**Kick-off: six-axis spray painting arm**

Furniture shops and small metalworking shops ask us for a catalogue robot that takes over hand spraying. We want a six-axis jointed arm on its own floor stand, with an automatic spray gun fitted. We plan 300 a year.

**Work**
- Reach is 1,510 mm from the base axis to the wrist centre. Payload is 10 kg at the tool face.
- Panels up to 800 mm long lie on a table 0.6 m high. The gun passes over them at a steady 0.8 m/s.
- Between passes, the three main axes reach at least 150°/s and the wrist axes 220°/s.
- The arm turns at least 150° to each side of straight ahead.
- It returns to a taught point within ±0.2 mm.

**Surroundings**
- Waterborne paint mist and daily wiping. The spray area is not classed as explosive.
- Stand and base fit a 600 mm square and bolt to a concrete floor. The whole weighs under 250 kg, so that a pallet truck can move it.

**Must mate with**
- Our present control cabinet: 220 V, 5 kW, six servo amplifiers, one cable to the arm.
- Tool face to ISO 9409-1-40-4-M6.
- The customers' usual automatic gun: 0.65 kg, clamped on a 12 mm rod, fed by three 8 mm hoses.

**Safety**
- ISO 10218-1 applies. If a main axis runs away at full speed with full load, something mechanical must stop it, and the arm must be repairable afterwards.
- The arm must not sink when power fails, and must still know its position after a month switched off.

**Means**
We have a general machine shop with sheet metal work, welding and assembly. Outside we can use foundries, forges, moulders, extruders, gear cutters, rubber and plastics converters, electronics assemblers and the usual catalogue suppliers.

The designer's answer:

### What the arm has to carry

The worst static case is the arm stretched out level with 10 kg at the tool face. I budget 20 kg for the upper arm with its reducer outputs, 14.6 for the elbow, 6.9 for the forearm and 2.7 for the wrist. These are estimates.

- Shoulder (J2): 9.81 × (20×0.30 + 14.6×0.70 + 6.9×1.10 + 2.7×1.34 + 10×1.45) = about 410 N m.
- Elbow (J3): 9.81 × (14.6×0.08 + 6.9×0.50 + 2.7×0.73 + 10×0.84) = about 147 N m.

The base axis (J1) carries no weight torque, only inertia. The 0.8 m/s pass is mild: J1 turns 44 to 54° in about 1.1 s. Speed between passes sizes the drives.

### Link lengths from the reach

The shoulder sits 170 mm ahead of the base axis, the upper arm is 615 long, and the forearm is 710 long with a 150 offset at the elbow. Elbow to wrist centre is √(150² + 710²) = 726 mm, so the straight arm gives 170 + 615 + 726 = 1,511. The elbow stops about 3° short of straight, which costs half a millimetre. The shoulder axis lies 475 above the base's foot, on a 500 mm stand. With the wrist about 1.05 m above the floor, the nozzle points down from about 850 mm, 250 above the table.

### Where the drives sit

A parallel link would let the elbow motor stay at the shoulder. Motor and reducer weigh about 7 kg, so leaving them at the elbow costs 7.1 × 0.615 × 9.81 = 43 N m, a tenth of the shoulder's load. I accept that, and save the link with its bearings.

The wrist motors could sit behind the elbow and drive through nested shafts. Two 0.8 kg motors in the fork add only about 9 N m at the elbow, and leave the forearm's bore free for cables. They go in the fork.

At J1 a motor on the axis would block the cable way. It stands 100 mm behind, and drives a hollow reducer through a 21-tooth pinion and a 79-tooth wheel.

### Reducers, motors and play

Planetary gearheads with 3 arcminutes of play would let the wrist wander 1.3 mm at 1,510 mm. J1 to J3 therefore get cycloidal reducers and the wrist axes strain-wave units. The spur pair's 0.16 mm of play sits ahead of a 32.54:1 reducer, and shrinks to 0.16 / 79 / 32.54 × 1,510 = 0.09 mm at the wrist centre.

| Axis | Motor | Ratio | Rated torque | Axis speed |
|---|---|---|---|---|
| J1 | 2.4 kW | 122:1 | 490 N m | 190°/s |
| J2 | 2.4 kW | 121:1 | 600 N m | 173°/s |
| J3 | 750 W | 126:1 | 225 N m | 223°/s |
| J4 | 400 W | 75:1 | 51 N m | 250°/s |
| J5 | 150 W | 100:1 | 31 N m | 270°/s |
| J6 | 150 W | 80:1 | 10 N m | 336°/s |

J1, J2, J4, J5 and J6 are limited by the reducer. J4 has a belt from 24 to 36 teeth ahead of a 50:1 reducer, and at 80 % efficiency its motor could give 1.27 × 75 × 0.80 = 76 N m. J3 is limited by the motor, at 75 % efficiency: 2.4 × 126 × 0.75 = about 225 N m. J1 runs closest to its motor's limit, where 4,000 rpm gives 196°/s.

Every motor has a brake. At the shoulder it holds 12 × 121 = 1,450 N m against 410, and at the elbow 3.2 × 126 = 400 against 147.

### A one-sided arm in cast aluminium

The upper arm hangs on the output bearings of the J2 reducer, with no second bearing. A forked shoulder would be stiffer, but needs a second arm plate and bearing in the space where the motor comes out.

The cast links beyond the shoulder are A356, heat treated to T6. In iron the upper arm's 12.5 kg would grow by some 20 kg and add 60 N m at J2. The forearm tube's wall is about 7 mm, and full static load bends it at only about 6 MPa, so stiffness and casting govern it.

Bare aluminium will not take the hub screws' full preload. An M10 head at 38 kN presses 106 mm², or 360 MPa, where A356-T6 should see about 160. A 4 mm steel ring spreads the load at both reducer hubs. Ten screws on a 102 mm circle then hold 10 × 38 × 0.15 × 51 = 2,900 N m by friction, against a 1,500 peak.

Base and turret are ductile iron, because the blow of J1's stop falls on both, and they lie low, where weight does no harm.

### Stopping a runaway

At J1 the stretched arm, with its drive, holds an estimated 494 J at full speed. Stopped within 2 mm, that means 247 kN. A rubber pad alone is too thin to help.

So each main axis hits a replaceable S355 block whose hollow tongue folds. Over about 12 mm the mean force must be 494 / 0.012 = 41 kN. The tongue must not yield in a mere push: J2's peak torque plus the arm's weight gives (1,500 + 410) / 0.109 = 17.5 kN, under the estimated 24 kN limit. But over 12 mm, 24 kN takes up only 288 of the 494 J, and the motor may still push. The tongue needs thicker walls or more travel, with lug and slot worked out to match. One block serves J1 both ways, and J2 and J3 have two each. The wrist's tilt axis has cast pads. J4 and J6 have software limits only.

### Standing on the floor

With the arm stretched over the front feet, the overturning moment is about 387 N m, and the 163 kg behind hold 163 × 0.215 × 9.81 = 344. It would tip, so four M12 anchors are part of the design. Their pull when an axis hits its stop is to be worked out for the concrete, then tested. The stand is welded from 50 × 3 mm square tube with a 15 mm top.

### Cables inside, hoses outside

The harness climbs through J1 in a 44 mm bore and twists over a free 434 mm: 165° / 0.434 = 380° per metre. A wrist harness of its own passes J4 through a short acetal tube, and twists over 440 mm, or 409° per metre. Robot cables are often rated for 180, so the maker must confirm their life here. Between turret, arm and elbow the wires run in conduit loops.

Paint and air hoses stay outside, where they can be changed. They slide through two guides and draw on a loop behind the elbow.

Two lithium cells keep the encoders counting. At 0.2 mA, one 2.6 Ah cell lasts 13,000 hours, and the other keeps the count while one is changed.

### Keeping mist out

The J4 drive sits in the cast elbow box; moulded ABS covers close in the other motors and belts. Thermoforming would suit 300 a year, but cannot form the small feet inside that stop the screws from crushing the gasket: 2 mm foam always ends at 1.4 mm. Flat plates close the openings of the base and the elbow box on 1 mm rubber.

### Building and servicing it

The J1 reducer joins turret and base on the bench, and the pair goes onto the anchored stand. The J2 drive follows, then the upper arm, the elbow with its J3 drive, the forearm with its harness already laid, and the wrist. The main harness is pulled through last, before covers and gun. J1 to J3 and the wrist can be filled and drained of grease through plugs. Every axis has zero grooves for a gauge blade.

### Check against the brief

- **Reach:** met, 1,510 mm.
- **Payload:** met at the tool face, with 410 of 600 N m at J2 and 147 of 225 at J3. J6's 10 N m allows the full 10 kg only up to 100 mm off its axis, and J5's 31 N m up to about 190 mm beyond the face if it lies on that axis.
- **Panels and gun speed:** met by calculation, with 900 mm passes that ask an average of 54 / 1.1 = 49°/s of J1's 190; how steadily the gun moves is to be tested.
- **Axis speeds:** met; the slowest are 173°/s and 250°/s, against 150 and 220.
- **Base turn:** met, ±165° against ±150°.
- **Repeatability:** to be tested.
- **Floor space:** met, 495 × 507 mm against 600, over feet and connector, before the cabinet's plug is on.
- **Mass:** met by estimate. The budget is 193 kg; the link estimates and the 163 kg behind them add up to 207 kg, against 250. A pallet truck's two forks do not fit between the legs, 290 mm apart, so it needs a pallet.
- **Cabinet:** one cable and 220 V, met. The motors' ratings add up to 6.25 kW, so staying within 5 kW relies on their not peaking together: to be worked out for the fastest cycle, then tested. Whether its amplifiers give 9.3 A, 20 at peak, and read these encoders must be asked.
- **Tool face, gun mount and hoses:** met: four M6 on a 40 mm circle, 25 mm pilot, 12 mm rod, three 8 mm hoses.
- **ISO 10218-1:** to be assessed together with the cabinet.
- **Runaway stop:** not shown; J1's tongue must be changed as above and the blows at J2 and J3 worked out too, then all three crash tested. After a hit the block is replaced, and lug, slot and reducer are inspected.
- **Power failure and memory:** met by calculation.
- **Mist and wiping:** to be tested.

Weak spots: there is no purge, so solvent paint is ruled out. Near the ends of J5's travel the gun can strike the fork or its covers, and the controller must bar that zone, which is still to be worked out before release.

design.py (build123d, millimetres) builds the pieces and their assembly, and ends with product, the parts list, where each made piece names the folder of its shop programs. Its other words: bodies: what moves as one, the first standing still; joins: how the copies of a body hold; joints: a tree, each at 0 in the pose drawn; couples: gears, screws, belts and cables; order: each copy with the way it comes from, and how far; show: about six seconds of the product at work; stands: false if it is held, hung or bolted down; mounted: what a wall, door or bench holds; yearly: how many are made in a year; spec: the ratings, loads, sizes and flows of such a product; drives: what moves each axis; tools: tool points with their payload; unit: two parts of one bought reducer or screw; harnesses: wires and cables with their ends, holds and runs, cut to length; tolerances: datums, sizes and fits that matter, by piece. Part 1 of 4:

FILE: design.py
"""Six-axis spray painting arm, 1510 mm reach and 10 kg payload, on its stand, with an automatic spray gun."""

import math
from collections import defaultdict
from functools import cache
from typing import NamedTuple

from build123d import *


X, Y, Z = Vector(1, 0, 0), Vector(0, 1, 0), Vector(0, 0, 1)
CUT = Mode.SUBTRACT

# ---------------------------------------------------------------- axes
STAND_HEIGHT = 500
SHOULDER_HEIGHT, SHOULDER_OFFSET = 475, 170
ARM_LENGTH, ELBOW_OFFSET, FOREARM_LENGTH, WRIST_LENGTH = 615, 150, 710, 112
POSE = {"J1": -3.5, "J2": 0, "J3": 11, "J4": 4, "J5": 69, "J6": 40}  # from arm upright, forearm level, wrist straight
LIMITS = {"J1": (-165, 165), "J2": (-70, 95), "J3": (-75, 85), "J4": (-180, 180), "J5": (-115, 115), "J6": (-360, 360)}
OVERRUN = 3  # from a limit to its hard stop

FLOOR = Location()
BASE = Pos(0, 0, STAND_HEIGHT)
TURRET = BASE * Rot(0, 0, POSE["J1"])
ARM = TURRET * Pos(0, -SHOULDER_OFFSET, SHOULDER_HEIGHT) * Rot(POSE["J2"], 0, 0)
ELBOW = ARM * Pos(0, 0, ARM_LENGTH) * Rot(POSE["J3"], 0, 0)
FOREARM = ELBOW * Pos(0, 0, ELBOW_OFFSET) * Rot(0, POSE["J4"], 0)
FORK = FOREARM * Pos(0, -FOREARM_LENGTH, 0)
WRIST = FORK * Rot(POSE["J5"] - 90, 0, 0)
TOOL = WRIST * Pos(0, 0, -WRIST_LENGTH) * Rot(0, 0, POSE["J6"])

# ---------------------------------------------------------------- shop sizes
STOCK, DRAFT = 3, 1.5  # machining stock and draft of castings
PLAY, WIDE_PLAY = 0.03, 0.08  # taken off a pilot, and off those of the cycloidal reducers' outputs and the gun bracket
CLOSE_PLAY = 0.016  # taken off the h6 pilots that keep a motor or a bearing in line with its reducer
TIGHT, PRESSED = 0.012, 0.04  # added to a bearing journal (k6) and to the cable tube (r6); outer rings slide into H7
LEAD_IN = 0.5
CAST_EDGE = 2  # the least radius of a casting's outer edges that a hand meets
EDGE_BREAK = 0.4  # on the rims of the castings' machined faces and cored mouths, where it is not drawn, and round the stand's top
COVER_WALL, COVER_SEAT = 3, 4
COVER_ROOT, SEAT_ROOT = 2, 0.6  # radii where walls meet inside a cover, and round the seat of a screw's head
FOAM, FOAM_GAP, RUBBER, RUBBER_GAP = 2, 1.4, 1, 0.8  # gaskets of the moulded and of the sheet covers, free and squeezed
CORD, GROOVE_WIDTH, GROOVE_DEPTH = 1.5, 2, 1.15  # O-rings
MARK_WIDTH = 2.2  # an axis is at zero when a gauge blade drops into the grooves on both sides of its seam
PITCH = {3: 0.5, 4: 0.7, 5: 0.8, 6: 1, 8: 1.25, 10: 1.5, 12: 1.75, 32: 1.5}
CLEAR = {3: 3.4, 4: 4.5, 5: 5.5, 6: 6.6, 8: 9, 10: 11, 12: 14}
HEAD = {3: 5.5, 4: 7, 5: 8.5, 6: 10, 8: 13, 10: 16, 12: 18}
SOCKET = {3: 2.5, 4: 3, 5: 4, 6: 5, 8: 6, 10: 8, 12: 10}
DRILL_POINT, JIG_POINT = (math.tan(math.radians(90 - angle / 2)) / 2 for angle in (140, 118))  # height of the point, in diameters


# ---------------------------------------------------------------- features
def across(way, point=(0, 0, 0)):
    """The plane through a point, square to a direction."""
    return Plane(point, x_dir=Y if abs(way.X) > 0.9 else X, z_dir=way)


def at(way, point=(0, 0, 0), spin=0):
    """A place whose z axis points along way."""
    return across(way, point).location * Rot(0, 0, spin)


def polar(radius, angle):
    return radius * math.cos(math.radians(angle)), radius * math.sin(math.radians(angle))


def circle_of(pcd, count, start=0):
    return [polar(pcd / 2, start + 360 * k / count) for k in range(count)]


def spots(way, centre, points):
    return [across(way, centre).from_local_coords(p) for p in points]


def corners(u, v):
    return [(u, v), (-u, v), (-u, -v), (u, -v)]


def outline(points, plane=Plane.XY):
    """A polygon through (u, v) or (u, v, corner radius)."""
    area = sum(a[0] * b[1] - a[1] * b[0] for a, b in zip(points, [*points[1:], points[0]]))
    with BuildSketch(plane) as sketch:
        with BuildLine():
            Polyline(*[p[:2] for p in (points if area > 0 else points[::-1])], close=True)
        make_face()
        for u, v, radius in (p for p in points if len(p) == 3):
            fillet(sketch.vertices().sort_by_distance((u, v, 0))[0], radius)
    return sketch.sketch


def spun(points, way=Z, centre=(0, 0, 0), mode=Mode.ADD):
    """Revolves a half section of (radius, height) about an axis."""
    plane = across(way, centre)
    revolve(outline(points, Plane(centre, x_dir=plane.x_dir, z_dir=-plane.y_dir)), Axis(centre, way), mode=mode)


def rod(d, start, end, way=Z, centre=(0, 0, 0), mode=Mode.ADD, points=((0, 0),)):
    """Round bars or holes between two heights along an axis."""
    with BuildSketch(across(way, centre).offset(start)) as sketch:
        with Locations(*points):
            Circle(d / 2)
    extrude(sketch.sketch, end - start, dir=way, mode=mode)


def block(x, y, z, mode=Mode.ADD):
    """A box from its three spans."""
    with Locations((sum(x) / 2, sum(y) / 2, sum(z) / 2)):
        Box(*(abs(b - a) for a, b in (x, y, z)), mode=mode)


def prism(points, way, start, end, mode=Mode.ADD):
    extrude(outline(points, across(way).offset(start)), end - start, dir=way, mode=mode)


def ridged(pull, way, low, high, reach=400):
    """Trims a pattern to low..high along way, with faces that fall off by the draft on both sides of the parting."""
    fall = reach * math.tan(math.radians(DRAFT))
    section = [(0, low), (reach, low + fall), (reach, high - fall), (0, high), (-reach, high - fall), (-reach, low + fall)]
    extrude(outline(section, Plane((0, 0, 0), x_dir=pull, z_dir=pull.cross(way))), 1000, both=True, mode=Mode.INTERSECT)


def seam(part, first, second):
    """The edges along which two bodies of a part meet."""
    skins = [body.shells()[0] for body in (first, second)]
    return [e for e in part.edges() if all(skin.distance_to(e @ 0.37) < 1e-3 for skin in skins)]


def border(part, way):
    """The edges round the faces of a part that look one way."""
    faces = [face for face in part.faces() if face.normal_at().dot(way) > 0.5]
    return [e for e in part.edges() if sum(e in face.edges() for face in faces) == 1]


class Cut(NamedTuple):
    """A machined feature. It is cut from the side way, at points, from over above them to depth below."""

    kind: str  # face, pocket, track, bore, seat, finish, mouth, rim, spigot, undercut, groove, spot, drill, jig, ream or tap
    name: str
    way: Vector
    points: list
    size: float | tuple  # a diameter; width, height and corner radius; or a track's outside, first and last angle, run-out and corner radius
    depth: float = 0
    over: float = 0
    inner: float = 0  # the cored hole in a bore, the diameter of a spigot, undercut or track, the width of a pocket's rim, or how deep a port is drilled
    fine: float = 0  # the pitch of a fine thread

    @property
    def pitch(self):
        return self.fine or PITCH[self.size]


def tap_drill(cut):
    """Diameter and full depth of the hole under a thread."""
    return round((cut.size - cut.pitch) * 10 + 0.01) / 10, cut.inner or cut.depth + 2.5 * cut.pitch


def track_edge(radius, first, last, run_out):
    """Start, middle and end of an arc, between the ends of its two tangents."""
    arc = [Vector(*polar(radius, angle)) for angle in (first, (first + last) / 2, last)]
    return [arc[0] + polar(run_out, first - 90), *arc, arc[2] + polar(run_out, last + 90)]


def cutter(cut):
    """The room that one feature takes out."""
    with BuildPart() as room:
        if cut.kind in ("face", "pocket"):
            with BuildSketch(Plane.XY.offset(-cut.depth)):
                RectangleRounded(*cut.size) if cut.kind == "pocket" else Rectangle(*cut.size)
            extrude(amount=cut.depth + cut.over)
        elif cut.kind == "track":
            inside, outside = (track_edge(d / 2, *cut.size[1:4]) for d in (cut.inner, cut.size[0]))
            with BuildSketch(Plane.XY.offset(-cut.depth)) as sketch:
                with BuildLine():
                    ThreePointArc(*outside[1:4])
                    Polyline(outside[3], outside[4], inside[4], inside[3])
                    ThreePointArc(*inside[3:0:-1])
                    Polyline(inside[1], inside[0], outside[0], outside[1])
                make_face()
                fillet([sketch.vertices().sort_by_distance(p)[0] for p in inside[::4] + outside[::4]], cut.size[4])
            extrude(amount=cut.depth + cut.over, dir=Z)
        else:
            r, low, top = cut.size / 2, -cut.depth, cut.over
            section = [(0, low), (r, low), (r, top), (0, top)]
            if cut.kind == "seat":
                section = [(0, low), (r, low), (r, -LEAD_IN), (r + LEAD_IN, 0), (0, 0)]
            elif cut.kind == "mouth":
                section = [(0, -2 * LEAD_IN), (r - LEAD_IN, -2 * LEAD_IN), (r + LEAD_IN, 0), (0, 0)]
            elif cut.kind == "spigot":
                section = [(cut.inner / 2, low), (r, low), (r, 0), (cut.inner / 2 - LEAD_IN, 0), (cut.inner / 2, -LEAD_IN)]
            elif cut.kind == "undercut":
                section = [(cut.inner / 2, low), (r, low), (r, 0), (cut.inner / 2, 0)]
            elif cut.kind == "groove":
                section = [(r, low), (r + GROOVE_WIDTH, low), (r + GROOVE_WIDTH, 0), (r, 0)]
            elif cut.kind in ("drill", "jig"):
                section[0] = (0, low - (DRILL_POINT if cut.kind == "drill" else JIG_POINT) * cut.size)
            elif cut.kind in ("tap", "ream"):
                d, deep = tap_drill(cut) if cut.kind == "tap" else (cut.size - 0.2, cut.depth + 1)
                section[:1] = [(0, -deep - DRILL_POINT * d * (d <= 25)), (d / 2, -deep), (d / 2, low)]
            spun(section)
    return room.part.solid()


def machine(cuts):
    """Takes the machined features out of the part being built, one side after the other."""
    sides = defaultdict(list)
    for cut in cuts.values():
        room = cutter(cut)
        sides[tuple(cut.way)] += [room.moved(at(cut.way, p)) for p in cut.points]
    for rooms in sides.values():
        add(rooms, mode=CUT, clean=False)


def features(*cuts):
    return {cut.name: cut for cut in cuts}


def slot(name, way, point, along, length, width, depth=0, over=0, corner=0):
    size = (length, width) if abs(across(way).x_dir.dot(along)) > 0.5 else (width, length)
    return Cut("pocket", name, way, [point], (*size, corner or width / 2 - 0.02), depth, over)


def zero_mark(axis, way, point, along, length, depth, over=0):
    return slot(f"J{axis} zero mark", way, point, along, length, MARK_WIDTH, depth, over)


def grease_port(name, way, point, depth, over=3):
    return (Cut("spot", name + " seat", way, [point], 16, over=over), Cut("tap", name, way, [point], 10, 11, inner=depth, fine=1))  # M10x1 for a DIN 908 plug


def ring_step(name, way, point, spigot):
    """The step at the mouth of a pilot, in which a motor's flange squeezes the O-ring round its spigot."""
    return Cut("bore", name, way, [point], spigot + 2 * GROOVE_WIDTH, GROOVE_DEPTH, inner=spigot - 8)


def earth_point(way, point, over=STOCK, seat=16):
    return (Cut("spot", "earth seat", way, [point], seat, over=over), Cut("tap", "earth", way, [point], 4, 7))


def lifting_point(name, way, point):
    return (Cut("spot", name + " seat", way, [point], 32, over=4), Cut("tap", name, way, [point], 12, 22, inner=25))  # for an M12 swivel eye


def pin(d, start, end, first=LEAD_IN, last=LEAD_IN):
    """A stretch of a turned outline with its ends chamfered; negative chamfers open a bore."""
    r = d / 2
    return [*([(r - first, start)] if first else []), (r, start + abs(first)), (r, end - abs(last)), *([(r - last, end)] if last else [])]


# ---------------------------------------------------------------- bought drives
class Servo(NamedTuple):
    """An AC servo motor: flange face on z = 0, shaft along +z."""

    frame: int
    corner: int
    flange: int
    lengths: tuple  # stator, brake, encoder
    encoder_d: int
    spigot: tuple
    pcd: int
    screw: int
    shaft: tuple
    key: int  # width; 0 for a flat
    sockets: tuple  # power, encoder, and the way their plugs come out
    grams: tuple  # stator, rotor, brake, encoder
    rating: str


SERVOS = {
    130: Servo(130, 165, 12, (95, 35, 40), 88, (110, 6), 145, 8, (22, 55), 6, ((12, 52, -148), (-12, 52, -148), (0, 1, 0)), (4900, 1900, 1300, 300), "2.4 kW, 7.7 N m and 9.3 A at 3000 rpm, 4000 rpm at most, brake 24 V 12 N m"),
    80: Servo(80, 102, 8, (78, 30, 27), 70, (70, 3), 90, 5, (19, 35), 6, ((9, 46, -80), (-9, 46, -80), (0, 0, 1)), (1750, 650, 550, 150), "750 W 2.4 N m, 5000 rpm, brake 24 V 3.2 N m"),
    60: Servo(60, 78, 7, (68, 32, 25), 54, (50, 3), 70, 4, (14, 30), 5, ((-2, 36, -77), (-2, 36, -92), (-1, 0, 0)), (950, 330, 320, 100), "400 W 1.27 N m, 5000 rpm, brake 24 V 1.5 N m"),
    40: Servo(40, 54, 8, (56, 28, 20), 38, (30, 2.5), 46, 4, (8, 25), 0, ((0, 27, -104), (0, -27, -104), (0, 0, -1)), (450, 130, 160, 60), "150 W 0.48 N m, 6000 rpm, brake 24 V 0.48 N m"),
}
BRAKE_SOCKETS, ENCODER_SOCKETS = {80: (36, 12, 22), 60: (18, 12, 30)}, {130: (46, 22, 18), 40: (15, 66, 14)}  # by frame: the block that carries both sockets
KEY_RISE, FLAT_DEPTH = 2.5, 0.5


def servo_section(s, z):
    with BuildSketch(Plane.XY.offset(z)) as sketch:
        Rectangle(s.frame, s.frame)
        Circle(s.corner / 2, mode=Mode.INTERSECT)
    return sketch.sketch


def screw_reliefs(s, start, end):
    with BuildSketch(Plane.XY.offset(start)) as sketch:
        with PolarLocations(s.pcd / 2 + 10, 4, 45):
            SlotCenterToCenter(20, HEAD[s.screw] + 3)
    extrude(sketch.sketch, end - start, mode=CUT)


def face_groove(bore, z, way=1):
    spun([(bore / 2, z), (bore / 2 + GROOVE_WIDTH, z), (bore / 2 + GROOVE_WIDTH, z - way * GROOVE_DEPTH), (bore / 2, z - way * GROOVE_DEPTH)], mode=CUT)


def make_servo_stator(frame):
    s = SERVOS[frame]
    with BuildPart() as part:
        extrude(servo_section(s, 0), -s.lengths[0])
        rod(s.spigot[0] - CLOSE_PLAY, 0, s.spigot[1])
        screw_reliefs(s, -s.lengths[0], -s.flange)
        rod(CLEAR[s.screw], -s.flange, 0, points=circle_of(s.pcd, 4, 45), mode=CUT)
        rod(s.shaft[0] + 2 * PLAY, -s.lengths[0], s.spigot[1], mode=CUT)
        rod(frame / 2 + 1, 7.9 - s.lengths[0], -11.9, mode=CUT)
    return part.part


def make_servo_rotor(frame):
    s = SERVOS[frame]
    d, length = s.shaft
    with BuildPart() as part:
        spun([(0, -sum(s.lengths[:2]) - 8), *pin(d - 0.01, -sum(s.lengths[:2]) - 8, length), (0, length)])
        rod(frame / 2, 8 - s.lengths[0], -12)
        if s.key:
            block((0, d / 2 + KEY_RISE), (-s.key / 2 + 0.01, s.key / 2 - 0.01), (12, length - 2))
        else:
            block((d / 2 - FLAT_DEPTH, d), (-d, d), (9, length), CUT)
        if frame >= 80:
            rod(6, length - 16, length, mode=CUT)
    return part.part


def socket_block(s, sizes):
    """The housing that carries a motor's two sockets."""
    power, encoder, out = map(Vector, s.sockets)
    depth = abs(Vector(sizes).dot(out))
    with Locations((power + encoder) / 2 - out * depth / 2):
        Box(*sizes)


def make_servo_brake(frame):
    s = SERVOS[frame]
    front, back = -s.lengths[0], -sum(s.lengths[:2])
    with BuildPart() as part:
        extrude(servo_section(s, front), back - front)
        screw_reliefs(s, back, front)
        rod(s.shaft[0] + 1, back, front, mode=CUT)
        if frame in BRAKE_SOCKETS:
            socket_block(s, BRAKE_SOCKETS[frame])
    return part.part


def make_servo_encoder(frame):
    s = SERVOS[frame]
    front, back = -sum(s.lengths[:2]), -sum(s.lengths)
    with BuildPart() as part:
        spun([(0, back), (s.encoder_d / 2, back, 4), (s.encoder_d / 2, front), (0, front)])
        if frame in ENCODER_SOCKETS:
            socket_block(s, ENCODER_SOCKETS[frame])
        rod(s.shaft[0] + 1, front - 9, front, mode=CUT)
    return part.part


class Cycloidal(NamedTuple):
    """A two-stage cycloidal reducer: output face on z = 0, the motor's side toward -z."""

    output_d: int
    output_holes: tuple  # circle, count, first angle
    output_screw: int
    case_d: int
    case: tuple
    flange_d: int
    flange: tuple
    case_holes: tuple
    case_screw: int
    length: int
    bore: int
    o_ring: int  # on the output face, inside the screws


CYCLOIDALS = {  # sizes 50C, 60N and 25N
    1: Cycloidal(150, (120, 10, 18), 10, 182, (6, 62), 222, (24, 46), (204, 8, 22.5), 10, 68, 72, 100),
    2: Cycloidal(130, (102, 10, 0), 10, 150, (8, 67), 183, (26, 52), (168, 12, 5), 8, 70, 21, 84),
    3: Cycloidal(94, (70, 8, 22.5), 8, 112, (8, 58), 133, (24, 44), (123, 12, 15), 5, 62, 34, 52),
}
J1_RV, J2_RV, J3_RV = CYCLOIDALS.values()


def carrier_outline(c, gap):
    """The two main bearing lands, and between them the waist that the pin ring runs in."""
    r, a, b = c.output_d / 2 + gap, c.flange[0] + gap, c.flange[1] - gap
    return [(r, 0), (r, -a), (r - 6, -a), (r - 6, -b), (r, -b), (r, -c.length)]


def make_reducer_case(axis):
    c = CYCLOIDALS[axis]
    with BuildPart() as part:
        spun([(0, -c.case[1]), *pin(c.case_d - CLOSE_PLAY, -c.case[1], -c.case[0]), (0, -c.case[0])])
        rod(c.flange_d, -c.flange[1], -c.flange[0])
        spun([(0, 0), *carrier_outline(c, 0), (0, -c.length)], mode=CUT)
        rod(CLEAR[c.case_screw], -c.length, 0, points=circle_of(*c.case_holes), mode=CUT)
        face_groove(c.case_d, -c.flange[1], -1)
    return part.part


def make_reducer_carrier(axis):
    c = CYCLOIDALS[axis]
    with BuildPart() as part:
        spun([(c.bore / 2, 0), *carrier_outline(c, -WIDE_PLAY / 2), (c.bore / 2, -c.length)])
        rod(c.output_screw, -2 * c.output_screw, 0, points=circle_of(*c.output_holes), mode=CUT)
        face_groove(c.o_ring, 0)
    return part.part


WHEEL_SEAT, WHEEL_HOLES, CENTRE_BORE, CENTRE_GAP = 73, (80, 6, 0), 53, 1


def make_centre_gear():
    """The hollow input gear of the J1 reducer, with its flange for the wheel. It stands on the unit's own ball bearing, and the grease passes down round it."""
    with BuildPart() as part:
        rod(J1_RV.bore - 2 * CENTRE_GAP, -WHEEL_SEAT, -20)
        rod(92, -WHEEL_SEAT - 3, -J1_RV.length - CENTRE_GAP)
        rod(CENTRE_BORE, -90, 0, mode=CUT)
        rod(5, -90, -J1_RV.length, points=circle_of(*WHEEL_HOLES), mode=CUT)
    return part.part


INPUT_GEARS = {2: (130, 140), 3: (80, 73)}  # motor frame, and length from the motor's face


def make_input_gear(axis):
    """The keyed input gear that comes with a cycloidal reducer, in its motor's coordinates."""
    frame, tip = INPUT_GEARS[axis]
    s = SERVOS[frame]
    d, length = s.shaft
    r = d / 2 + 6.5
    with BuildPart() as part:
        spun([(d / 2, 9), (r, 9), (r, length + 6), (9, length + 12), (9, tip), (3.3, tip), (3.3, length), (d / 2, length)])
        block((0, d / 2 + KEY_RISE + 0.3), (-s.key / 2, s.key / 2), (9, length), CUT)
    return part.part


class StrainWave(NamedTuple):
    """A strain wave unit with its crossed roller bearing: output face on z = 0, input toward -z."""

    output: tuple  # diameter, length, bore
    output_holes: tuple
    housing: tuple  # (diameter, from, to) behind the output face; the second is the flange
    case_holes: tuple
    case_screw: int
    shaft: tuple  # likewise; the first is the wave generator


STRAIN_WAVES = {
    4: StrainWave((85, 32, 29), (76, 12, 15), ((92, 17, 20), (110, 20, 40), (90, 40, 52)), (102, 12, 15), 4, ((62, 33, 46), (45, 46, 60))),
    5: StrainWave((46, 15, 10), (34, 8, 22.5), ((63, 4, 24), (79, 24, 31)), (71, 8, 0), 3, ((38, 16, 26), (8, 26, 49))),
    6: StrainWave((36, 16, 10), (17, 6, 0), ((56, 1, 32), (70, 32, 40), (48, 40, 46), (30, 46, 66)), (63, 6, 30), 3, ((30, 17, 30), (10, 30, 74.5), (8, 74.5, 87))),
}
J4_SW, J5_SW, J6_SW = STRAIN_WAVES.values()
PULLEY_HOLES = (37, 4, 45)
SPRING_PIN, J5_PINS = (4, 16, 0.8), circle_of(J5_SW.output_holes[0], 2)  # ISO 8752: diameter, length and wall


def output_outline(w, gap):
    """The output with the vee race of its crossed roller bearing."""
    r, end = w.output[0] / 2 + gap, w.output[1]
    return [(0, 0), (r, 0), (r, 8 - end), (r + 3, 5 - end), (r, 2 - end), (r, -end - gap), (0, -end - gap)]


def make_wave_housing(axis):
    w = STRAIN_WAVES[axis]
    with BuildPart() as part:
        for d, start, end in w.housing:
            rod(d - (CLOSE_PLAY if axis == 5 else PLAY), -end, -start)
        spun(output_outline(w, PLAY / 2), mode=CUT)
        rod(w.shaft[0][0] + 2, -w.shaft[0][2] - 0.1, -w.output[1], mode=CUT)
        rod(w.shaft[1][0] + PLAY, -w.housing[-1][2], 0, mode=CUT)
        rod(CLEAR[w.case_screw], -w.housing[1][2], -w.housing[1][1], points=circle_of(*w.case_holes), mode=CUT)
        if axis == 6:
            spun([(27, -10), (29, -10), (29, -11.5), (27, -11.5)], mode=CUT)  # seam of the bearing ring
    return part.part


def make_wave_output(axis):
    w = STRAIN_WAVES[axis]
    with BuildPart() as part:
        spun(output_outline(w, -PLAY / 2))
        rod(4, -12, 0, points=circle_of(*w.output_holes), mode=CUT)
        rod(w.shaft[0][0] + 1.8, -w.shaft[0][2], 1 - w.output[1])  # flexspline
        rod(w.shaft[0][0] + 0.1, -w.shaft[0][2], -w.output[1], mode=CUT)
        rod(w.output[2], -w.output[1] if axis == 4 else -4, 0, mode=CUT)
        if axis == 5:
            rod(SPRING_PIN[0], -10, 0, points=J5_PINS, mode=CUT)
    return part.part


def make_wave_generator(axis):
    w = STRAIN_WAVES[axis]
    d, _, tip = w.shaft[-1]
    with BuildPart() as part:
        for size, start, end in w.shaft:
            rod(size - 0.02, -end, -start)
        if axis == 4:
            rod(w.output[2], -tip, 0, mode=CUT)
            rod(3, -tip, 9 - tip, points=circle_of(*PULLEY_HOLES), mode=CUT)
        else:
            block((d / 2 - FLAT_DEPTH, d), (-d, d), (-tip, 12 - tip), CUT)
    return part.part


# ---------------------------------------------------------------- stand
STAND_SIDE, STAND_PLATE = 400, 15
TUBE, TUBE_WALL, TUBE_RADIUS, VENT = 50, 3, 5, 4
LEG_AT, LOW_RAIL = 170, 135
FOOT_SIZE, FOOT_SHIFT, ANCHOR_SHIFT, ANCHOR_HOLE = (115, 90, 20), 20, 32, 16
LEG_LENGTH, RAIL_LENGTH = STAND_HEIGHT - STAND_PLATE - FOOT_SIZE[2], 2 * LEG_AT - TUBE
BASE_BOLTS = corners(124, 160) + corners(160, 124)
BASE_DOWELS = circle_of(348, 2)
STAND_TOP_CUTS = features(
    Cut("tap", "base bolts", Z, spots(Z, (0, 0, STAND_PLATE), BASE_BOLTS), 12, STAND_PLATE + 5),
    Cut("ream", "base dowels", Z, spots(Z, (0, 0, STAND_PLATE), BASE_DOWELS), 10, STAND_PLATE + 2),
)
STAND_TOP = (STAND_SIDE, STAND_SIDE, 6)
STAND_TOP_RIMS = features(Cut("rim", "top", Z, [(0, 0, STAND_PLATE)], STAND_TOP, EDGE_BREAK), Cut("rim", "underside", -Z, [(0, 0, 0)], STAND_TOP, EDGE_BREAK))


def make_stand_top():
    with BuildPart() as part:
        with BuildSketch():
            RectangleRounded(*STAND_TOP)
        extrude(amount=STAND_PLATE)
        chamfer(part.edges().filter_by(Plane.XY), EDGE_BREAK)
        machine(STAND_TOP_CUTS)
    return part.part


def square_tube(length):
    with BuildPart() as part:
        with BuildSketch():
            RectangleRounded(TUBE, TUBE, TUBE_RADIUS)
            RectangleRounded(TUBE - 2 * TUBE_WALL, TUBE - 2 * TUBE_WALL, TUBE_RADIUS - TUBE_WALL, mode=CUT)
        extrude(amount=length)
        rod(VENT, 0, TUBE, Y, (0, 0, length / 2), CUT)  # vent for welding
    return part.part


def make_stand_leg():
    return square_tube(LEG_LENGTH)


def make_stand_rail():
    return square_tube(RAIL_LENGTH)


def make_stand_foot():
    with BuildPart() as part:
        with BuildSketch():
            RectangleRounded(*FOOT_SIZE[:2], 4)
            with Locations((ANCHOR_SHIFT, 0)):
                Circle(ANCHOR_HOLE / 2, mode=CUT)
        extrude(amount=FOOT_SIZE[2])
    return part.part


# ---------------------------------------------------------------- stops
# A stop's hollow tongue is its crush member. It holds the drive's peak torque and the loaded arm's weight.
# Hit at rated speed, load and reach, it folds, and the block is renewed.
# The cheeks of its slot take that force at the tongue's height, so that the screws only keep it in.
STOP_BLOCK, STOP_TONGUE, STOP_GRIP, BUFFER = (40, 20, 23), (16, 14), 19, (21, 30, 12)  # lengths count from the joint's seam
STOP_SHOULDER, STOP_SCREWS = 1, (10, 30)
CRUSH_POCKET = (15, 10, STOP_TONGUE[0] + STOP_SHOULDER)  # length, width and depth, under the buffer


def stop_holes(edge, back):
    return [Vector(edge) + back * s for s in STOP_SCREWS]


def stop_seat(name, way, edge, back, over, tapped, drilled=0, corner=9):
    """The slot that keys a stop block, and its two threads."""
    length, width, _ = STOP_BLOCK
    return (slot(name + " slot", way, edge + back * length / 2, back, length + 2 * corner, width + 0.1, 0, over, corner), Cut("tap", name + " screws", way, stop_holes(edge, back), 8, tapped, inner=drilled))


STOP_CUTS = features(
    Cut("face", "top", Z, [(12, 0, STOP_BLOCK[2])], (60, 24), over=2),
    Cut("pocket", "tongue", -Z, [(STOP_SHOULDER - 11, 0, STOP_BLOCK[2] - STOP_TONGUE[1])], (22, 36, 7), over=STOP_BLOCK[2] - STOP_TONGUE[1]),
    Cut("drill", "screws", -Z, stop_holes((0, 0, 0), X), CLEAR[8], STOP_GRIP + 1),
    Cut("spot", "screw seats", Z, stop_holes((0, 0, STOP_BLOCK[2]), X), 14, STOP_BLOCK[2] - STOP_GRIP),
    slot("crush pocket", -X, (-STOP_TONGUE[0], 0, STOP_BLOCK[2] - STOP_TONGUE[1] / 2), Y, *CRUSH_POCKET),
)


def make_stop_block():
    length, width, height = STOP_BLOCK
    with BuildPart() as part:
        block((-STOP_TONGUE[0], length), (-width / 2, width / 2), (0, height))
        machine(STOP_CUTS)
    return part.part


def make_stop_buffer():
    length, width, thick = BUFFER
    half = [(-length, width / 2, 4), (-3.5, width / 2), (-3.5, STOP_BLOCK[1] / 2), (-STOP_TONGUE[0], STOP_BLOCK[1] / 2)]
    with BuildPart() as part:
        prism(half + [(p[0], -p[1], *p[2:]) for p in half[::-1]], Z, 0, thick)
    return part.part


# ---------------------------------------------------------------- base
FOOT_HALF, FOOT_CORNER, FOOT_PAD, FOOT_WEB = 190, 48, 24, 16
CONE_FOOT, CONE_NECK, CONE_TOP, BASE_HEIGHT, BASE_WALL = 163, 137, 150, 192, 10
J1_FACE, BASE_TROUGH, DECK_UNDERSIDE = 170, 168, 150
BOX_HALF, BOX_BACK, BOX_TOP = 76, 245, 140  # connector box
PANEL_AT, PANEL_SIZE, PANEL_WINDOW, PANEL_HOLES = (-BOX_HALF, 196, 88), (84, 84, 6), (68, 62, 7), corners(32, 36.5)
PLATE_AT, PLATE_SIZE, PLATE_WINDOW, PLATE_HOLES = (0, BOX_BACK, 70), (146, 132, 6), (116, 108, 11), [*corners(65, 56), (0, 59.5), (0, -59.5)]
CABLE_TUBE = (50, 3, 153, 287)  # outside, wall, from, to
J1_STOP_FLOOR, J1_STOP_PAD = 133, (56, 112, 157)  # the pad's half width, back and face
J1_DRAIN, DRAIN_WELL = Vector(2 - CONE_NECK, 0, 159), Vector(-38, 0, J1_FACE)  # under the reducer, inside its O-ring
TRUNK, WRIST_TRUNK, CELL, CLIP_BAND = 23, 11, 14.4, 2  # what the clips close on, and their band
BASE_BRACKET, TURRET_BRACKET = (27, 100), (43, 210)  # foot, rise
BRACKET_WIDTH, BRACKET_SCREWS, BRACKET_MARGIN = 50, 12, 8
HANGER_AT = Vector(0, -TRUNK / 2 - CLIP_BAND, DECK_UNDERSIDE)  # the bracket that holds the harness on the axis
BASE_EARTH = Vector(-44, 222, 30)  # on a lug behind the connector window
BASE_CUTS = features(
    Cut("face", "foot", -Z, [(0, 31, 0)], (400, 460), over=STOCK),
    Cut("bore", "screw seat", -Z, [(0, 0, DECK_UNDERSIDE)], 144, over=STOCK, inner=38),
    Cut("tap", "bracket screws", -Z, [HANGER_AT + (s * BRACKET_SCREWS, BRACKET_MARGIN - BASE_BRACKET[0]) for s in (1, -1)], 4, 10),
    Cut("ream", "dowel hole", -Z, [(*BASE_DOWELS[0], 0)], 10.1, 10),
    slot("dowel slot", -Z, (*BASE_DOWELS[1], 0), X, 14, 10.1, 10),
    Cut("face", "rim", Z, [(0, 6, BASE_HEIGHT)], (290, 312), over=STOCK),
    Cut("bore", "reducer boss", Z, [(0, 0, J1_FACE + 4)], 190, over=STOCK, inner=38),
    Cut("seat", "reducer pilot", Z, [(0, 0, J1_FACE + 4)], J1_RV.output_d, 4, inner=38),
    Cut("bore", "cable way", Z, [(0, 0, J1_FACE)], CABLE_TUBE[0] - 2 * CABLE_TUBE[1], 21, inner=38),
    Cut("seat", "tube seat", Z, [(0, 0, J1_FACE)], CABLE_TUBE[0], J1_FACE - CABLE_TUBE[2], inner=46),
    Cut("drill", "reducer screws", Z, spots(Z, (0, 0, J1_FACE), circle_of(*J1_RV.output_holes)), CLEAR[10], 22),
    Cut("spot", "drain well", Z, [DRAIN_WELL], 18, 16),
    Cut("spot", "bolt seats", Z, spots(Z, (0, 0, FOOT_PAD), BASE_BOLTS), 28, over=STOCK),
    Cut("drill", "bolts", -Z, spots(Z, (0, 0, 0), BASE_BOLTS), CLEAR[12], FOOT_PAD + 3),
    Cut("face", "connector face", Y, [PLATE_AT], (180, 160), over=10),
    Cut("pocket", "connector window", Y, [PLATE_AT], PLATE_WINDOW, 14),
    Cut("tap", "plate screws", Y, spots(Y, PLATE_AT, PLATE_HOLES), 4, 8),
    *earth_point(Y, BASE_EARTH),
    *stop_seat("stop", Y, Vector(0, J1_STOP_FLOOR, BASE_HEIGHT), -Z, J1_STOP_PAD[2] - J1_STOP_FLOOR, 13, 15, corner=10.03),
    Cut("pocket", "panel seat", -X, [PANEL_AT], (87, 87, 7), over=5),
    Cut("pocket", "battery window", -X, [PANEL_AT], PANEL_WINDOW, 10),
    Cut("tap", "panel screws", -X, spots(-X, PANEL_AT, PANEL_HOLES), 4, 11),
    *grease_port("J1 drain", -X, J1_DRAIN, 90),
    Cut("pocket", "zero pad", -Y, [(0, -CONE_NECK - 2, 177)], (80, 50, 7), over=3),
    zero_mark(1, -Y, (0, -CONE_NECK - 2, 186), Z, 18, 1),
)
BASE_CLAMPS = Cut("drill", "clamp holes", Z, spots(Z, (0, 0, J1_FACE), circle_of(212, 4, 45)), 8, 18)  # hold it on the mill, and lie outside the seals


@cache
def base_skin():
    h, c = FOOT_HALF, FOOT_HALF - FOOT_CORNER
    top = BASE_HEIGHT + STOCK
    with BuildPart() as part:
        foot = [(u, v, 8) for u, v in ((h, -c), (h, c), (c, h), (-c, h), (-h, c), (-h, -c), (-c, -h), (c, -h))]
        extrude(outline(foot, Plane.XY.offset(-STOCK)), FOOT_PAD + 2 + STOCK, taper=2)
        for way in (X, -Y):  # the foot is lower between its corner pads
            prism([(-92, FOOT_WEB, 6), (92, FOOT_WEB, 6), (108, 30), (-108, 30)], way, -200, 200, CUT)
        fillet(border(part, Z), CAST_EDGE)
        spun([(0, 10), (CONE_FOOT + 9, 10), (CONE_FOOT + 9, 14), (CONE_FOOT - 1, 17, 6), (CONE_NECK + 0.5, CONE_TOP, 80), (CONE_NECK - 0.5, top), (125, top), (123, BASE_TROUGH, 6), (90, BASE_TROUGH, 4), (87, J1_FACE + 7), (0, J1_FACE + 7)])
        with BuildPart() as box:
            extrude(outline([(-81, 90), (81, 90), (81, BOX_BACK + 5.5, 6), (-81, BOX_BACK + 5.5, 6)], Plane.XY.offset(-STOCK)), BOX_TOP + STOCK, taper=DRAFT)
            fillet(box.edges().group_by(Axis.Z)[-1], 2)
        half, back, face = J1_STOP_PAD
        extrude(outline([(-half, back, 8), (half, back, 8), (half, face, 8), (-half, face, 8)], Plane.XY.offset(130)), top - 130, taper=DRAFT)
        extrude(outline([(-31, -143, 4), (31, -143, 4), (31, -125), (-31, -125)], Plane.XY.offset(95)), top - 95, taper=DRAFT)  # zero pad
    return part.part


@cache
def base_core():
    with BuildPart() as part:
        spun([(0, -40), (CONE_FOOT - 11, -40), (CONE_FOOT - 8, -STOCK), (CONE_NECK - BASE_WALL, 155, 10), (84, 155, 5), (78, DECK_UNDERSIDE - STOCK), (20, DECK_UNDERSIDE - STOCK), (20, J1_FACE + 7), (18, 200), (0, 200)])
        extrude(outline([(-71, 60), (71, 60), (71, BOX_BACK - 12, 10), (-71, BOX_BACK - 12, 10)], Plane.XY.offset(9)), BOX_TOP - 18, taper=0.4)
        block((-J1_STOP_PAD[0], J1_STOP_PAD[0]), (116, 150), (131, 160), CUT)  # backs the stop's slot
        prism([(-14, 160), (-10, 148, 5), (10, 148, 5), (14, 160)], X, -CONE_FOOT, -70, CUT)  # rib round the drain
        x, y, z = BASE_EARTH
        prism([(x - 7, 0), (x + 7, 0), (x + 7, z + 7, 6), (x - 7, z + 7, 6)], -Y, -y - 1.5, 12 - y, CUT)
    return part.part


def make_base():
    with BuildPart() as part:
        add(base_skin())
        add(base_core(), mode=CUT)
        machine(BASE_CUTS | features(BASE_CLAMPS))
    return part.part


CABLE_TUBE_LENGTH, SEAL_LEAD = CABLE_TUBE[3] - CABLE_TUBE[2], (1, 3)  # the taper that opens the seal's lip
CABLE_TUBE_OUTSIDE = [*pin(CABLE_TUBE[0] + PRESSED, 0, CABLE_TUBE_LENGTH - SEAL_LEAD[1], 0.6, 0), (CABLE_TUBE[0] / 2 - SEAL_LEAD[0], CABLE_TUBE_LENGTH)]
CABLE_TUBE_INSIDE = pin(CABLE_TUBE[0] - 2 * CABLE_TUBE[1], 0, CABLE_TUBE_LENGTH, -0.6, -0.6)


def make_cable_tube():
    """Keeps the harness off the J1 centre gear, and the grease off the harness. The seal's track is hardened, and ground in one with the seat."""
    with BuildPart() as part:
        spun(CABLE_TUBE_OUTSIDE + CABLE_TUBE_INSIDE[::-1])
    return part.part


# ---------------------------------------------------------------- turret
SKIRT_RADIUS, SKIRT_EDGE, DECK_RADIUS, DRUM_RADIUS = 139, 195, 154, 135
J1_SEAT, GEAR_CEILING, J1_MOTOR_FACE, TUB_FLOOR = J1_FACE + J1_RV.flange[1], 266, 296, 288
J1_BEARING, J1_SEAL, J1_LUG = 263, 276.5, (18, DECK_RADIUS)  # the stop lug's half width and reach
J1_LUG_ROUND = 10  # its lower edges fold the stop's tongue without cutting it
WAVE_WASHERS = {6812: (70, 77, 0.6, 2, 5), 6900: (16, 21.6, 0.35, 1, 3)}  # by bearing: bore, outside, strip, fitted height and waves
J1_BEARING_ROOM = 10 + WAVE_WASHERS[6812][3]  # the washer takes up the 0.7 that turret, wheel and reducer stray, and keeps 85 to 215 N on the balls
MODULE, PINION_TEETH, WHEEL_TEETH, BACKLASH = 2, 21, 79, 0.08
GEAR_CENTRES = MODULE * (PINION_TEETH + WHEEL_TEETH) / 2
BODY_LEFT, BODY_RIGHT, BODY_BACK = -102, 82, 186
HOOD_AT, HOOD_SIZE, HOOD_HOLES = (-10, 67, 362), (182, 232, 174), corners(85.5, 76)
HOOD_SLOPE = 8  # its roof rises toward the harness's clip
J2_AXIS = Vector(0, -SHOULDER_OFFSET, SHOULDER_HEIGHT)
BARREL_RADIUS, BARREL_END, CAP_RADIUS, CAP_FACE = 96, -116, 96, 84
J2_FACE, J2_MOTOR_FACE, J2_WALL = BARREL_END - J2_RV.flange[1], -20, 24  # the reducer stands on the barrel's end, inside the arm's hub
J2_MOTOR_PILOT = J2_AXIS + X * (J2_MOTOR_FACE - 8)
LOBE_ANGLE, LOBE_LENGTH, LOBE_WIDTH = -60, 168, 92
CAP_HOLES = [polar(87, 180), polar(87, 60), polar(151, LOBE_ANGLE - 15), polar(151, LOBE_ANGLE + 15)]
TURRET_GLAND = Vector(-120, -45, 328)
TURRET_EARTH, REAR_EYE = Vector(-56, 20, TUB_FLOOR + 6), Vector(0, 201, 336)
J2_STOP_FLOOR, J2_STOP_ANGLES = 93, {"rear": 70, "front": 220}
J2_STOP_PAD, J2_PAD_LENGTH = [(80, -50), (108, -21, 8), (108, 21, 8), (80, 50)], 44  # the cheeks that a stop lies between: from the axis, and across
J2_STOPS = {name: Vector(0, *polar(1, angle)) for name, angle in J2_STOP_ANGLES.items()}
TURRET_CUTS = features(
    Cut("face", "skirt", -Z, [(0, -6, SKIRT_EDGE)], (290, 310), over=6),
    Cut("bore", "J1 flange seat", -Z, [(0, 0, J1_SEAT)], J1_RV.flange_d + 6, over=STOCK, inner=172),
    Cut("seat", "J1 pilot", -Z, [(0, 0, J1_SEAT)], J1_RV.case_d, 18, inner=172),
    Cut("bore", "bearing boss", -Z, [(0, 0, J1_BEARING)], 104, over=STOCK, inner=46),
    Cut("bore", "tube way", -Z, [(0, 0, J1_BEARING)], 54, 29, inner=46),
    Cut("seat", "wheel bearing", -Z, [(0, 0, J1_BEARING)], 78, J1_BEARING_ROOM, inner=54),
    Cut("seat", "lip seal", -Z, [(0, 0, J1_BEARING + J1_BEARING_ROOM)], 65, 9.5, inner=54),
    Cut("tap", "J1 case screws", -Z, spots(-Z, (0, 0, J1_SEAT), circle_of(*J1_RV.case_holes)), 10, 21),
    Cut("pocket", "hood seat", Z, [HOOD_AT], (206, 244, 11), over=8, inner=30),
    Cut("pocket", "J1 motor pad", Z, [(0, GEAR_CENTRES, J1_MOTOR_FACE)], (134, 134, 11), over=STOCK),
    ring_step("J1 motor seal", Z, (0, GEAR_CENTRES, J1_MOTOR_FACE), 110),
    Cut("seat", "J1 motor pilot", Z, [(0, GEAR_CENTRES, J1_MOTOR_FACE - GROOVE_DEPTH)], 110, 7 - GROOVE_DEPTH, over=GROOVE_DEPTH),
    Cut("spot", "pinion room", Z, [(0, GEAR_CENTRES, J1_MOTOR_FACE - 7)], 50, 51),
    Cut("tap", "J1 motor screws", Z, spots(Z, (0, GEAR_CENTRES, J1_MOTOR_FACE), circle_of(145, 4, 45)), 8, 16),
    Cut("pocket", "bracket pad", Z, [(28, 0, TUB_FLOOR)], (76, 60, 11), over=STOCK),
    Cut("tap", "bracket screws", Z, [(48, -12, TUB_FLOOR), (48, 12, TUB_FLOOR)], 4, 8),
    *earth_point(Z, TURRET_EARTH),
    Cut("tap", "hood screws", Z, spots(Z, HOOD_AT, HOOD_HOLES), 4, 10),
    *lifting_point("front eye", Z, J2_AXIS + (J2_MOTOR_FACE - J2_WALL / 2, 0, BARREL_RADIUS)),
    Cut("bore", "barrel end", -X, [J2_AXIS + X * BARREL_END], 224, over=STOCK, inner=140),
    Cut("seat", "J2 pilot", -X, [J2_AXIS + X * BARREL_END], J2_RV.case_d, 16, inner=140),
    Cut("bore", "J2 pilot relief", -X, [J2_AXIS + X * (J2_MOTOR_FACE - J2_WALL)], 111.5, J2_WALL - 8, inner=102),
    Cut("bore", "J2 pilot hole", -X, [J2_MOTOR_PILOT], 109.5, 9 + STOCK, inner=102),
    Cut("finish", "J2 motor pilot", -X, [J2_MOTOR_PILOT], 110, 9 + STOCK),  # through the reducer's seat, in its set-up
    Cut("tap", "J2 case screws", -X, spots(-X, J2_AXIS + X * BARREL_END, circle_of(*J2_RV.case_holes)), 8, 17),
    Cut("bore", "gland seat", -X, [TURRET_GLAND], 56, over=STOCK),
    Cut("tap", "gland", -X, [TURRET_GLAND], 32, 30),
    Cut("pocket", "cap seat", X, [(CAP_FACE, -160, 445)], (226, 276, 11), over=STOCK),
    Cut("bore", "J2 motor face", X, [J2_AXIS + X * J2_MOTOR_FACE], 158, over=STOCK, inner=102),
    ring_step("J2 motor seal", X, J2_AXIS + X * J2_MOTOR_FACE, 110),
    Cut("mouth", "J2 motor lead-in", X, [J2_AXIS + X * (J2_MOTOR_FACE - GROOVE_DEPTH)], 110),
    Cut("tap", "J2 motor screws", X, spots(X, J2_AXIS + X * J2_MOTOR_FACE, circle_of(145, 4, LOBE_ANGLE + 45)), 8, 15),
    Cut("tap", "cap screws", X, spots(X, J2_AXIS + X * CAP_FACE, CAP_HOLES), 4, 10),
    *grease_port("J1 fill", Y, (0, BODY_BACK - 3, 281), 62, 4),
    *lifting_point("rear eye", Y, REAR_EYE),
    *grease_port("J2 fill", J2_STOPS["rear"], J2_AXIS + J2_STOPS["rear"] * BARREL_RADIUS - X * 54, 27, 4),
    *(cut for name, way in J2_STOPS.items() for cut in stop_seat(name + " stop", way, J2_AXIS + way * J2_STOP_FLOOR + X * BARREL_END, X, 16, 13, 15)),
)


def drafted(points, left, right, rounds=None):
    """A body from its outline in the parting x = 0, drawn to both sides. rounds: the radius of the side edges nearest to (y, z)."""
    with BuildPart() as part:
        face = outline(points, Plane.YZ)
        extrude(face, -left, taper=DRAFT)
        mirror(about=Plane.YZ, mode=Mode.REPLACE)
        extrude(face, right, taper=DRAFT)
        for near, radius in (rounds or {}).items():
            sides = part.faces().sort_by(Axis.X)
            fillet([side.edges().sort_by_distance((0, *near))[0] for side in (sides[0], sides[-1])], radius)
    return part.part


def cap_outline(plane, inset=0):
    """The shoulder barrel with the lobe that the motor's leads turn in."""
    with BuildSketch(plane) as sketch:
        Circle(CAP_RADIUS - inset)
        with Locations(polar(LOBE_LENGTH / 2, LOBE_ANGLE)):
            RectangleRounded(LOBE_LENGTH - 2 * inset, LOBE_WIDTH - 2 * inset, 32 - inset, rotation=LOBE_ANGLE)
        fillet(sketch.vertices().sort_by_distance((*polar(70, LOBE_ANGLE), 0))[:2], 30 + inset)
    return sketch.sketch


def round_j2(points, angle):
    """An outline given from the J2 axis, turned to an angle."""
    return [(*(Vector(p[:2]).rotate(Axis.Z, angle) + (J2_AXIS.Y, J2_AXIS.Z)),)[:2] + p[2:] for p in points]


@cache
def turret_skin():
    top = HOOD_AT[2] + 6
    with BuildPart() as drum:
        spun([(0, 174), (SKIRT_RADIUS, SKIRT_EDGE - STOCK), (SKIRT_RADIUS, 241, 3), (DECK_RADIUS, 244, 3), (DECK_RADIUS, 256, 3), (DRUM_RADIUS, 260, 5), (DRUM_RADIUS, 310), (0, 310)])
        ridged(X, Z, 100, 298.5)
        fillet([e for e in drum.edges().filter_by(GeomType.LINE, reverse=True) if e.center().Z > 290], 10)
    neck = drafted([(-32, 250), (-82, 470), (-222, 430), (-134, 250)], BODY_LEFT, BODY_RIGHT, {(-180, 350): 38, (-55, 350): 12})
    with BuildPart() as tub:
        add(drafted([(BODY_BACK, top), (-78, top), (-78, 263), (BODY_BACK, 271)], BODY_LEFT, BODY_RIGHT, {(BODY_BACK, 320): 16}))
        fillet([e for e in border(tub, -Z) if e.center().Y > 0], CAST_EDGE)
    with BuildPart() as barrel:
        spun([(0, -146), (BARREL_RADIUS + 0.2, -146), (BARREL_RADIUS + 2.8, 0), (BARREL_RADIUS + 0.2, 146), (0, 146)], X, J2_AXIS)
    with BuildPart() as part:
        add([neck, barrel.part])
        fillet(seam(part, neck, barrel.part), 14)
        block((BARREL_END - STOCK, CAP_FACE + STOCK), (-400, 400), (0, 700), Mode.INTERSECT)
        add(tub.part)
        body = part.part
        add(drum.part)
        fillet(seam(part, body, drum.part), 5)
        with BuildSketch(across(X, J2_AXIS)):
            with Locations(polar(LOBE_LENGTH / 2, LOBE_ANGLE)):
                RectangleRounded(LOBE_LENGTH + 3, LOBE_WIDTH + 3, 33.5, rotation=LOBE_ANGLE)
        extrude(amount=CAP_FACE + STOCK, taper=1)
        spun([(0, -30), (27, -30), (25, STOCK), (0, STOCK)], -X, TURRET_GLAND)
        spun([(0, -20), (18, -20), (14, STOCK), (0, STOCK + 0.5)], Y, REAR_EYE)
        half, reach = J1_LUG
        add(drafted([(-130, 193), (-130, 250), (-reach - 2, 250), (-reach - 2, 193)], -half, half, {(-SKIRT_RADIUS, SKIRT_EDGE): J1_LUG_ROUND}))  # J1 stop lug, with the zero mark
        for angle in J2_STOP_ANGLES.values():
            with BuildPart() as pad:
                prism(round_j2(J2_STOP_PAD, angle), X, BARREL_END - STOCK, BARREL_END + J2_PAD_LENGTH)
                fillet(pad.edges().group_by(Axis.X)[-1].sort_by(SortBy.LENGTH)[:-1], 6)
    return part.part


TURRET_CUTS |= features(
    Cut("pocket", "zero pad", -Y, [(0, -J1_LUG[1], 214)], (60, 56, 11), over=3),
    zero_mark(1, -Y, (0, -J1_LUG[1], 214), Z, 44, 1),
    zero_mark(2, -Y, J2_AXIS + (BARREL_END + 6, -BARREL_RADIUS, 0), X, 18, 1, 2),
)
TURRET_CLAMPS = Cut("drill", "clamp holes", -Z, spots(Z, (0, 0, 240), [polar(146, a) for a in (15, 165, 195, 345)]), CLEAR[6], 20)
CLAMP_SINK, CLAMP_MOUTHS = 10, [(way, Vector(p.X, p.Y, z)) for way, z in ((-Z, 241.7), (Z, 258.3)) for p in TURRET_CLAMPS.points]

@cache
def turret_core():
    with BuildPart() as tub:
        add(drafted([(172, TUB_FLOOR + 1), (172, 395), (-38, 395), (-38, 352), (-66, 352), (-86, 440), (-202, 410), (-143, TUB_FLOOR + 1)], BODY_LEFT + 13, BODY_RIGHT - 13, {(-170, 345): 28}))
        rod(2 * BARREL_RADIUS, -150, 150, X, J2_AXIS, CUT)
        with BuildPart():  # gallery round the gear room
            spun([(97, 245, 5), (126, 245, 5), (126, 282, 4), (97, 283)])
            with BuildPart():
                spun([(97, 280), (120, 280), (120, 295), (97, 295)])
                block((BODY_LEFT + 14, BODY_RIGHT - 14), (-200, 0), (0, 400), Mode.INTERSECT)
            block((-35, 35), (0, 200), (0, 400), CUT)
        block((-72, 90), (32, 180), (285, J1_MOTOR_FACE + STOCK), CUT)
        rod(14, -8, 1.5, Z, TURRET_EARTH, CUT)
    with BuildPart() as barrel:
        face, wall, end, room = J2_MOTOR_FACE + STOCK, J2_MOTOR_FACE - J2_WALL, CAP_FACE + STOCK, J2_RV.case_d / 2 - STOCK
        spun([(0, -150), (room - 2, -150), (room, BARREL_END - STOCK), (room, wall, 3), (52, wall), (52, face), (77, face), (79, face - 5), (86, face - 5, 3), (86, end), (84, end + 30), (0, end + 30)], X, J2_AXIS)
        with BuildSketch(across(X, J2_AXIS).offset(20)):
            with Locations(polar(LOBE_LENGTH / 2, LOBE_ANGLE)):
                RectangleRounded(LOBE_LENGTH - 22, LOBE_WIDTH - 22, 24, rotation=LOBE_ANGLE)
        extrude(amount=end + 5, taper=DRAFT)
        rod(14, 50, end, X, J2_AXIS, CUT, CAP_HOLES)
    with BuildPart() as part:
        spun([(0, 150), (127, 166), (127, J1_SEAT - STOCK, 4), (87, J1_SEAT - STOCK), (87, GEAR_CEILING + 1, 3), (53, GEAR_CEILING + 1), (49, J1_BEARING - STOCK), (24, J1_BEARING - STOCK), (24, 300), (0, 300)])
        add([tub.part, barrel.part])
        rod(42, 243, 305, centre=(0, GEAR_CENTRES, 0))  # pinion room
    return part.part


def make_turret():
    with BuildPart() as part:
        add(turret_skin())
        add(turret_core(), mode=CUT)
        machine(TURRET_CUTS | features(TURRET_CLAMPS))
        for way, p in CLAMP_MOUTHS:
            spun([(0, -CLAMP_SINK / 2), (CLAMP_SINK / 2 + 1, 1), (0, 1)], way, p, CUT)
    return part.part


def flank(module, teeth, backlash):
    """Radius and half the tooth's angle, from root to tip, of a 20 degree involute."""
    pitch = module * teeth / 2
    base, root, tip = pitch * math.cos(math.radians(20)), pitch - 1.25 * module, pitch + module
    involute = lambda r: math.tan(math.acos(base / r)) - math.acos(base / r)
    half = lambda r: math.degrees((math.pi * module / 2 - backlash) / (2 * pitch) + involute(pitch) - involute(max(r, base)))
    low = max(root, base)
    return [(r, half(r)) for r in (root, low, (low + tip) / 2, tip + 0.1)]


def tooth_gap(module, teeth, backlash):
    """One gap, centred on +x."""
    side = [polar(r, 180 / teeth - half) for r, half in flank(module, teeth, backlash)]
    other = [(u, -v) for u, v in side]
    with BuildSketch() as sketch:
        with BuildLine():
            for points in (side, other):
                ThreePointArc(*points[1:])
                if points[0] != points[1]:
                    Line(*points[:2])
            Line(side[0], other[0])
            Polyline(side[-1], (side[-1][0] + module, 0), other[-1])
        make_face()
    return sketch.sketch


def cut_teeth(teeth, start, end):
    gap = tooth_gap(MODULE, teeth, BACKLASH)
    with BuildSketch(Plane.XY.offset(start)) as gaps:
        with PolarLocations(0, teeth, 180 / teeth):
            add(gap)
    extrude(gaps.sketch, end - start, dir=Z, mode=CUT)


WHEEL_WIDTH, WHEEL_SHOULDER = 18, J1_BEARING - J1_FACE - WHEEL_SEAT
WHEEL_OUTSIDE = [*pin(MODULE * (WHEEL_TEETH + 2), 0, WHEEL_WIDTH), *pin(65, WHEEL_WIDTH, WHEEL_SHOULDER, 0, 0), *pin(60 + TIGHT, WHEEL_SHOULDER, WHEEL_SHOULDER + 10, 0)]
WHEEL_INSIDE = [*pin(92, 0, 3, -LEAD_IN, 0), *pin(CENTRE_BORE, 3, WHEEL_SHOULDER + 10, 0, 0)]
WHEEL_CUTS = features(
    Cut("spot", "screw seats", Z, spots(Z, (0, 0, WHEEL_WIDTH), circle_of(*WHEEL_HOLES)), 10, 6),
    Cut("drill", "screws", Z, spots(Z, (0, 0, WHEEL_WIDTH - 6), circle_of(*WHEEL_HOLES)), CLEAR[5], 10),
)
WHEEL_CLAMPS = Cut("drill", "clamp holes", Z, spots(Z, (0, 0, WHEEL_WIDTH), circle_of(126, 4, 45)), 8, WHEEL_WIDTH + 1)  # hold it on the mill


def make_j1_wheel():
    with BuildPart() as part:
        spun(WHEEL_OUTSIDE + WHEEL_INSIDE[::-1])
        machine(WHEEL_CUTS | features(WHEEL_CLAMPS))
        cut_teeth(WHEEL_TEETH, 0, WHEEL_WIDTH)
    return part.part


PINION_FACE, PINION_KEYWAY = (33, 55), (6, 13.8)  # in its motor's coordinates; DIN 6885 keyway
PINION_OUTSIDE = [*pin(36, 10, PINION_FACE[0], last=0), *pin(MODULE * (PINION_TEETH + 2), *PINION_FACE)]
PINION_INSIDE = pin(SERVOS[130].shaft[0], 10, PINION_FACE[1], -LEAD_IN, 0)
PINION_CUTS = features(Cut("tap", "set screw", Y, [(0, 18, 21)], 6, 11))


def make_j1_pinion():
    with BuildPart() as part:
        spun(PINION_OUTSIDE + PINION_INSIDE[::-1])
        block((0, PINION_KEYWAY[1]), (-PINION_KEYWAY[0] / 2, PINION_KEYWAY[0] / 2), (0, 60), CUT)
        machine(PINION_CUTS)
        cut_teeth(PINION_TEETH, *PINION_FACE)
    return part.part


# ---------------------------------------------------------------- upper arm
HUB_FACE, HUB_RADIUS, TOP_HUB_FACE, TOP_HUB_RADIUS = -118, 97, -113, 75
FLANGE_ROOM, CASE_ROOM = (J2_RV.flange_d + 2, -153), (J2_RV.case_d + 4, J2_FACE + 3)  # diameter and floor of the steps round the J2 reducer
J3_FACE, HUB_WEB, TOP_HUB_WEB = -116, 20, 17
ARM_ROWS = [  # at even steps from J2 to J3: outer face, inner face, half width, radius of the inner edges
    (-232, -113, HUB_RADIUS, 3), (-235, -117, 94, 4), (-238, -131, 88, 7), (-240, -141, 80, 9), (-241, -145, 74, 11), (-242, -147, 70, 11), (-242, -148, 67, 11), (-241, -149, 64, 11),
    (-239, -148, 62, 11), (-236, -146, 61, 11), (-232, -143, 61, 11), (-227, -138, 62, 11), (-222, -130, 65, 9), (-216, -116, 69, 6), (-210, -108, 73, 4), (-204, -108, 75, 3)]
ARM_EDGE, ARM_WALL, ARM_PANEL = 20, 8, (410, 66, 6)
ARM_CLIPS = [Vector(-198, 0, 90), Vector(-162, 0, ARM_LENGTH - 88)]  # pads of the conduit clips
ARM_HOSE_PADS = [Vector(-239, 26, 200), Vector(-232, 26, 380)]
CONDUIT, HOSES = 28, 17  # outside of the conduit and of the three hoses together
ARM_EARTH = ARM_CLIPS[0] - Y * 25
J2_TRACK = [angle - limit - s * OVERRUN for angle, limit, s in zip(J2_STOP_ANGLES.values(), LIMITS["J2"][::-1], (1, -1))]  # the stops run in it; what it leaves is the lug
J2_LUG = [(0, 47), (85, 45), (114, 20, 12), (114, -70, 12), (80, -102, 10), (0, -104.5), (-42, -86)]  # with the rib that backs it
J2_LUG_SWING = 280
J3_STOP_FLOOR, J3_STOP_DROP, J3_LUG = 67, 12, 7  # the stops lie below the axis, and the lug behind it


def clip_reach(d):
    """From a P-clip's middle to its screw."""
    return d / 2 + 8


# On the machine the arm is bolted down through the middle of each hub. Its two screw seats are cut first; it then lies on a riser
# under each, and both reducer seats are cut in one set-up.
ARM_FACES = [Vector(J2_FACE, 0, 0), Vector(J3_FACE, 0, ARM_LENGTH)]
ARM_SEATS = [p - X * web for p, web in zip(ARM_FACES, (HUB_WEB, TOP_HUB_WEB))]
ARM_CLAMPS = features(Cut("jig", "clamp wells", X, ARM_FACES, 14, 4.5, over=8), Cut("jig", "clamp holes", X, ARM_FACES, 9, HUB_WEB + 4))
ARM_DATUMS = features(*(Cut("bore", f"J{axis} screw seat", -X, [p], d, over=STOCK, inner=36) for axis, p, d in zip((2, 3), ARM_SEATS, (124, 92))))
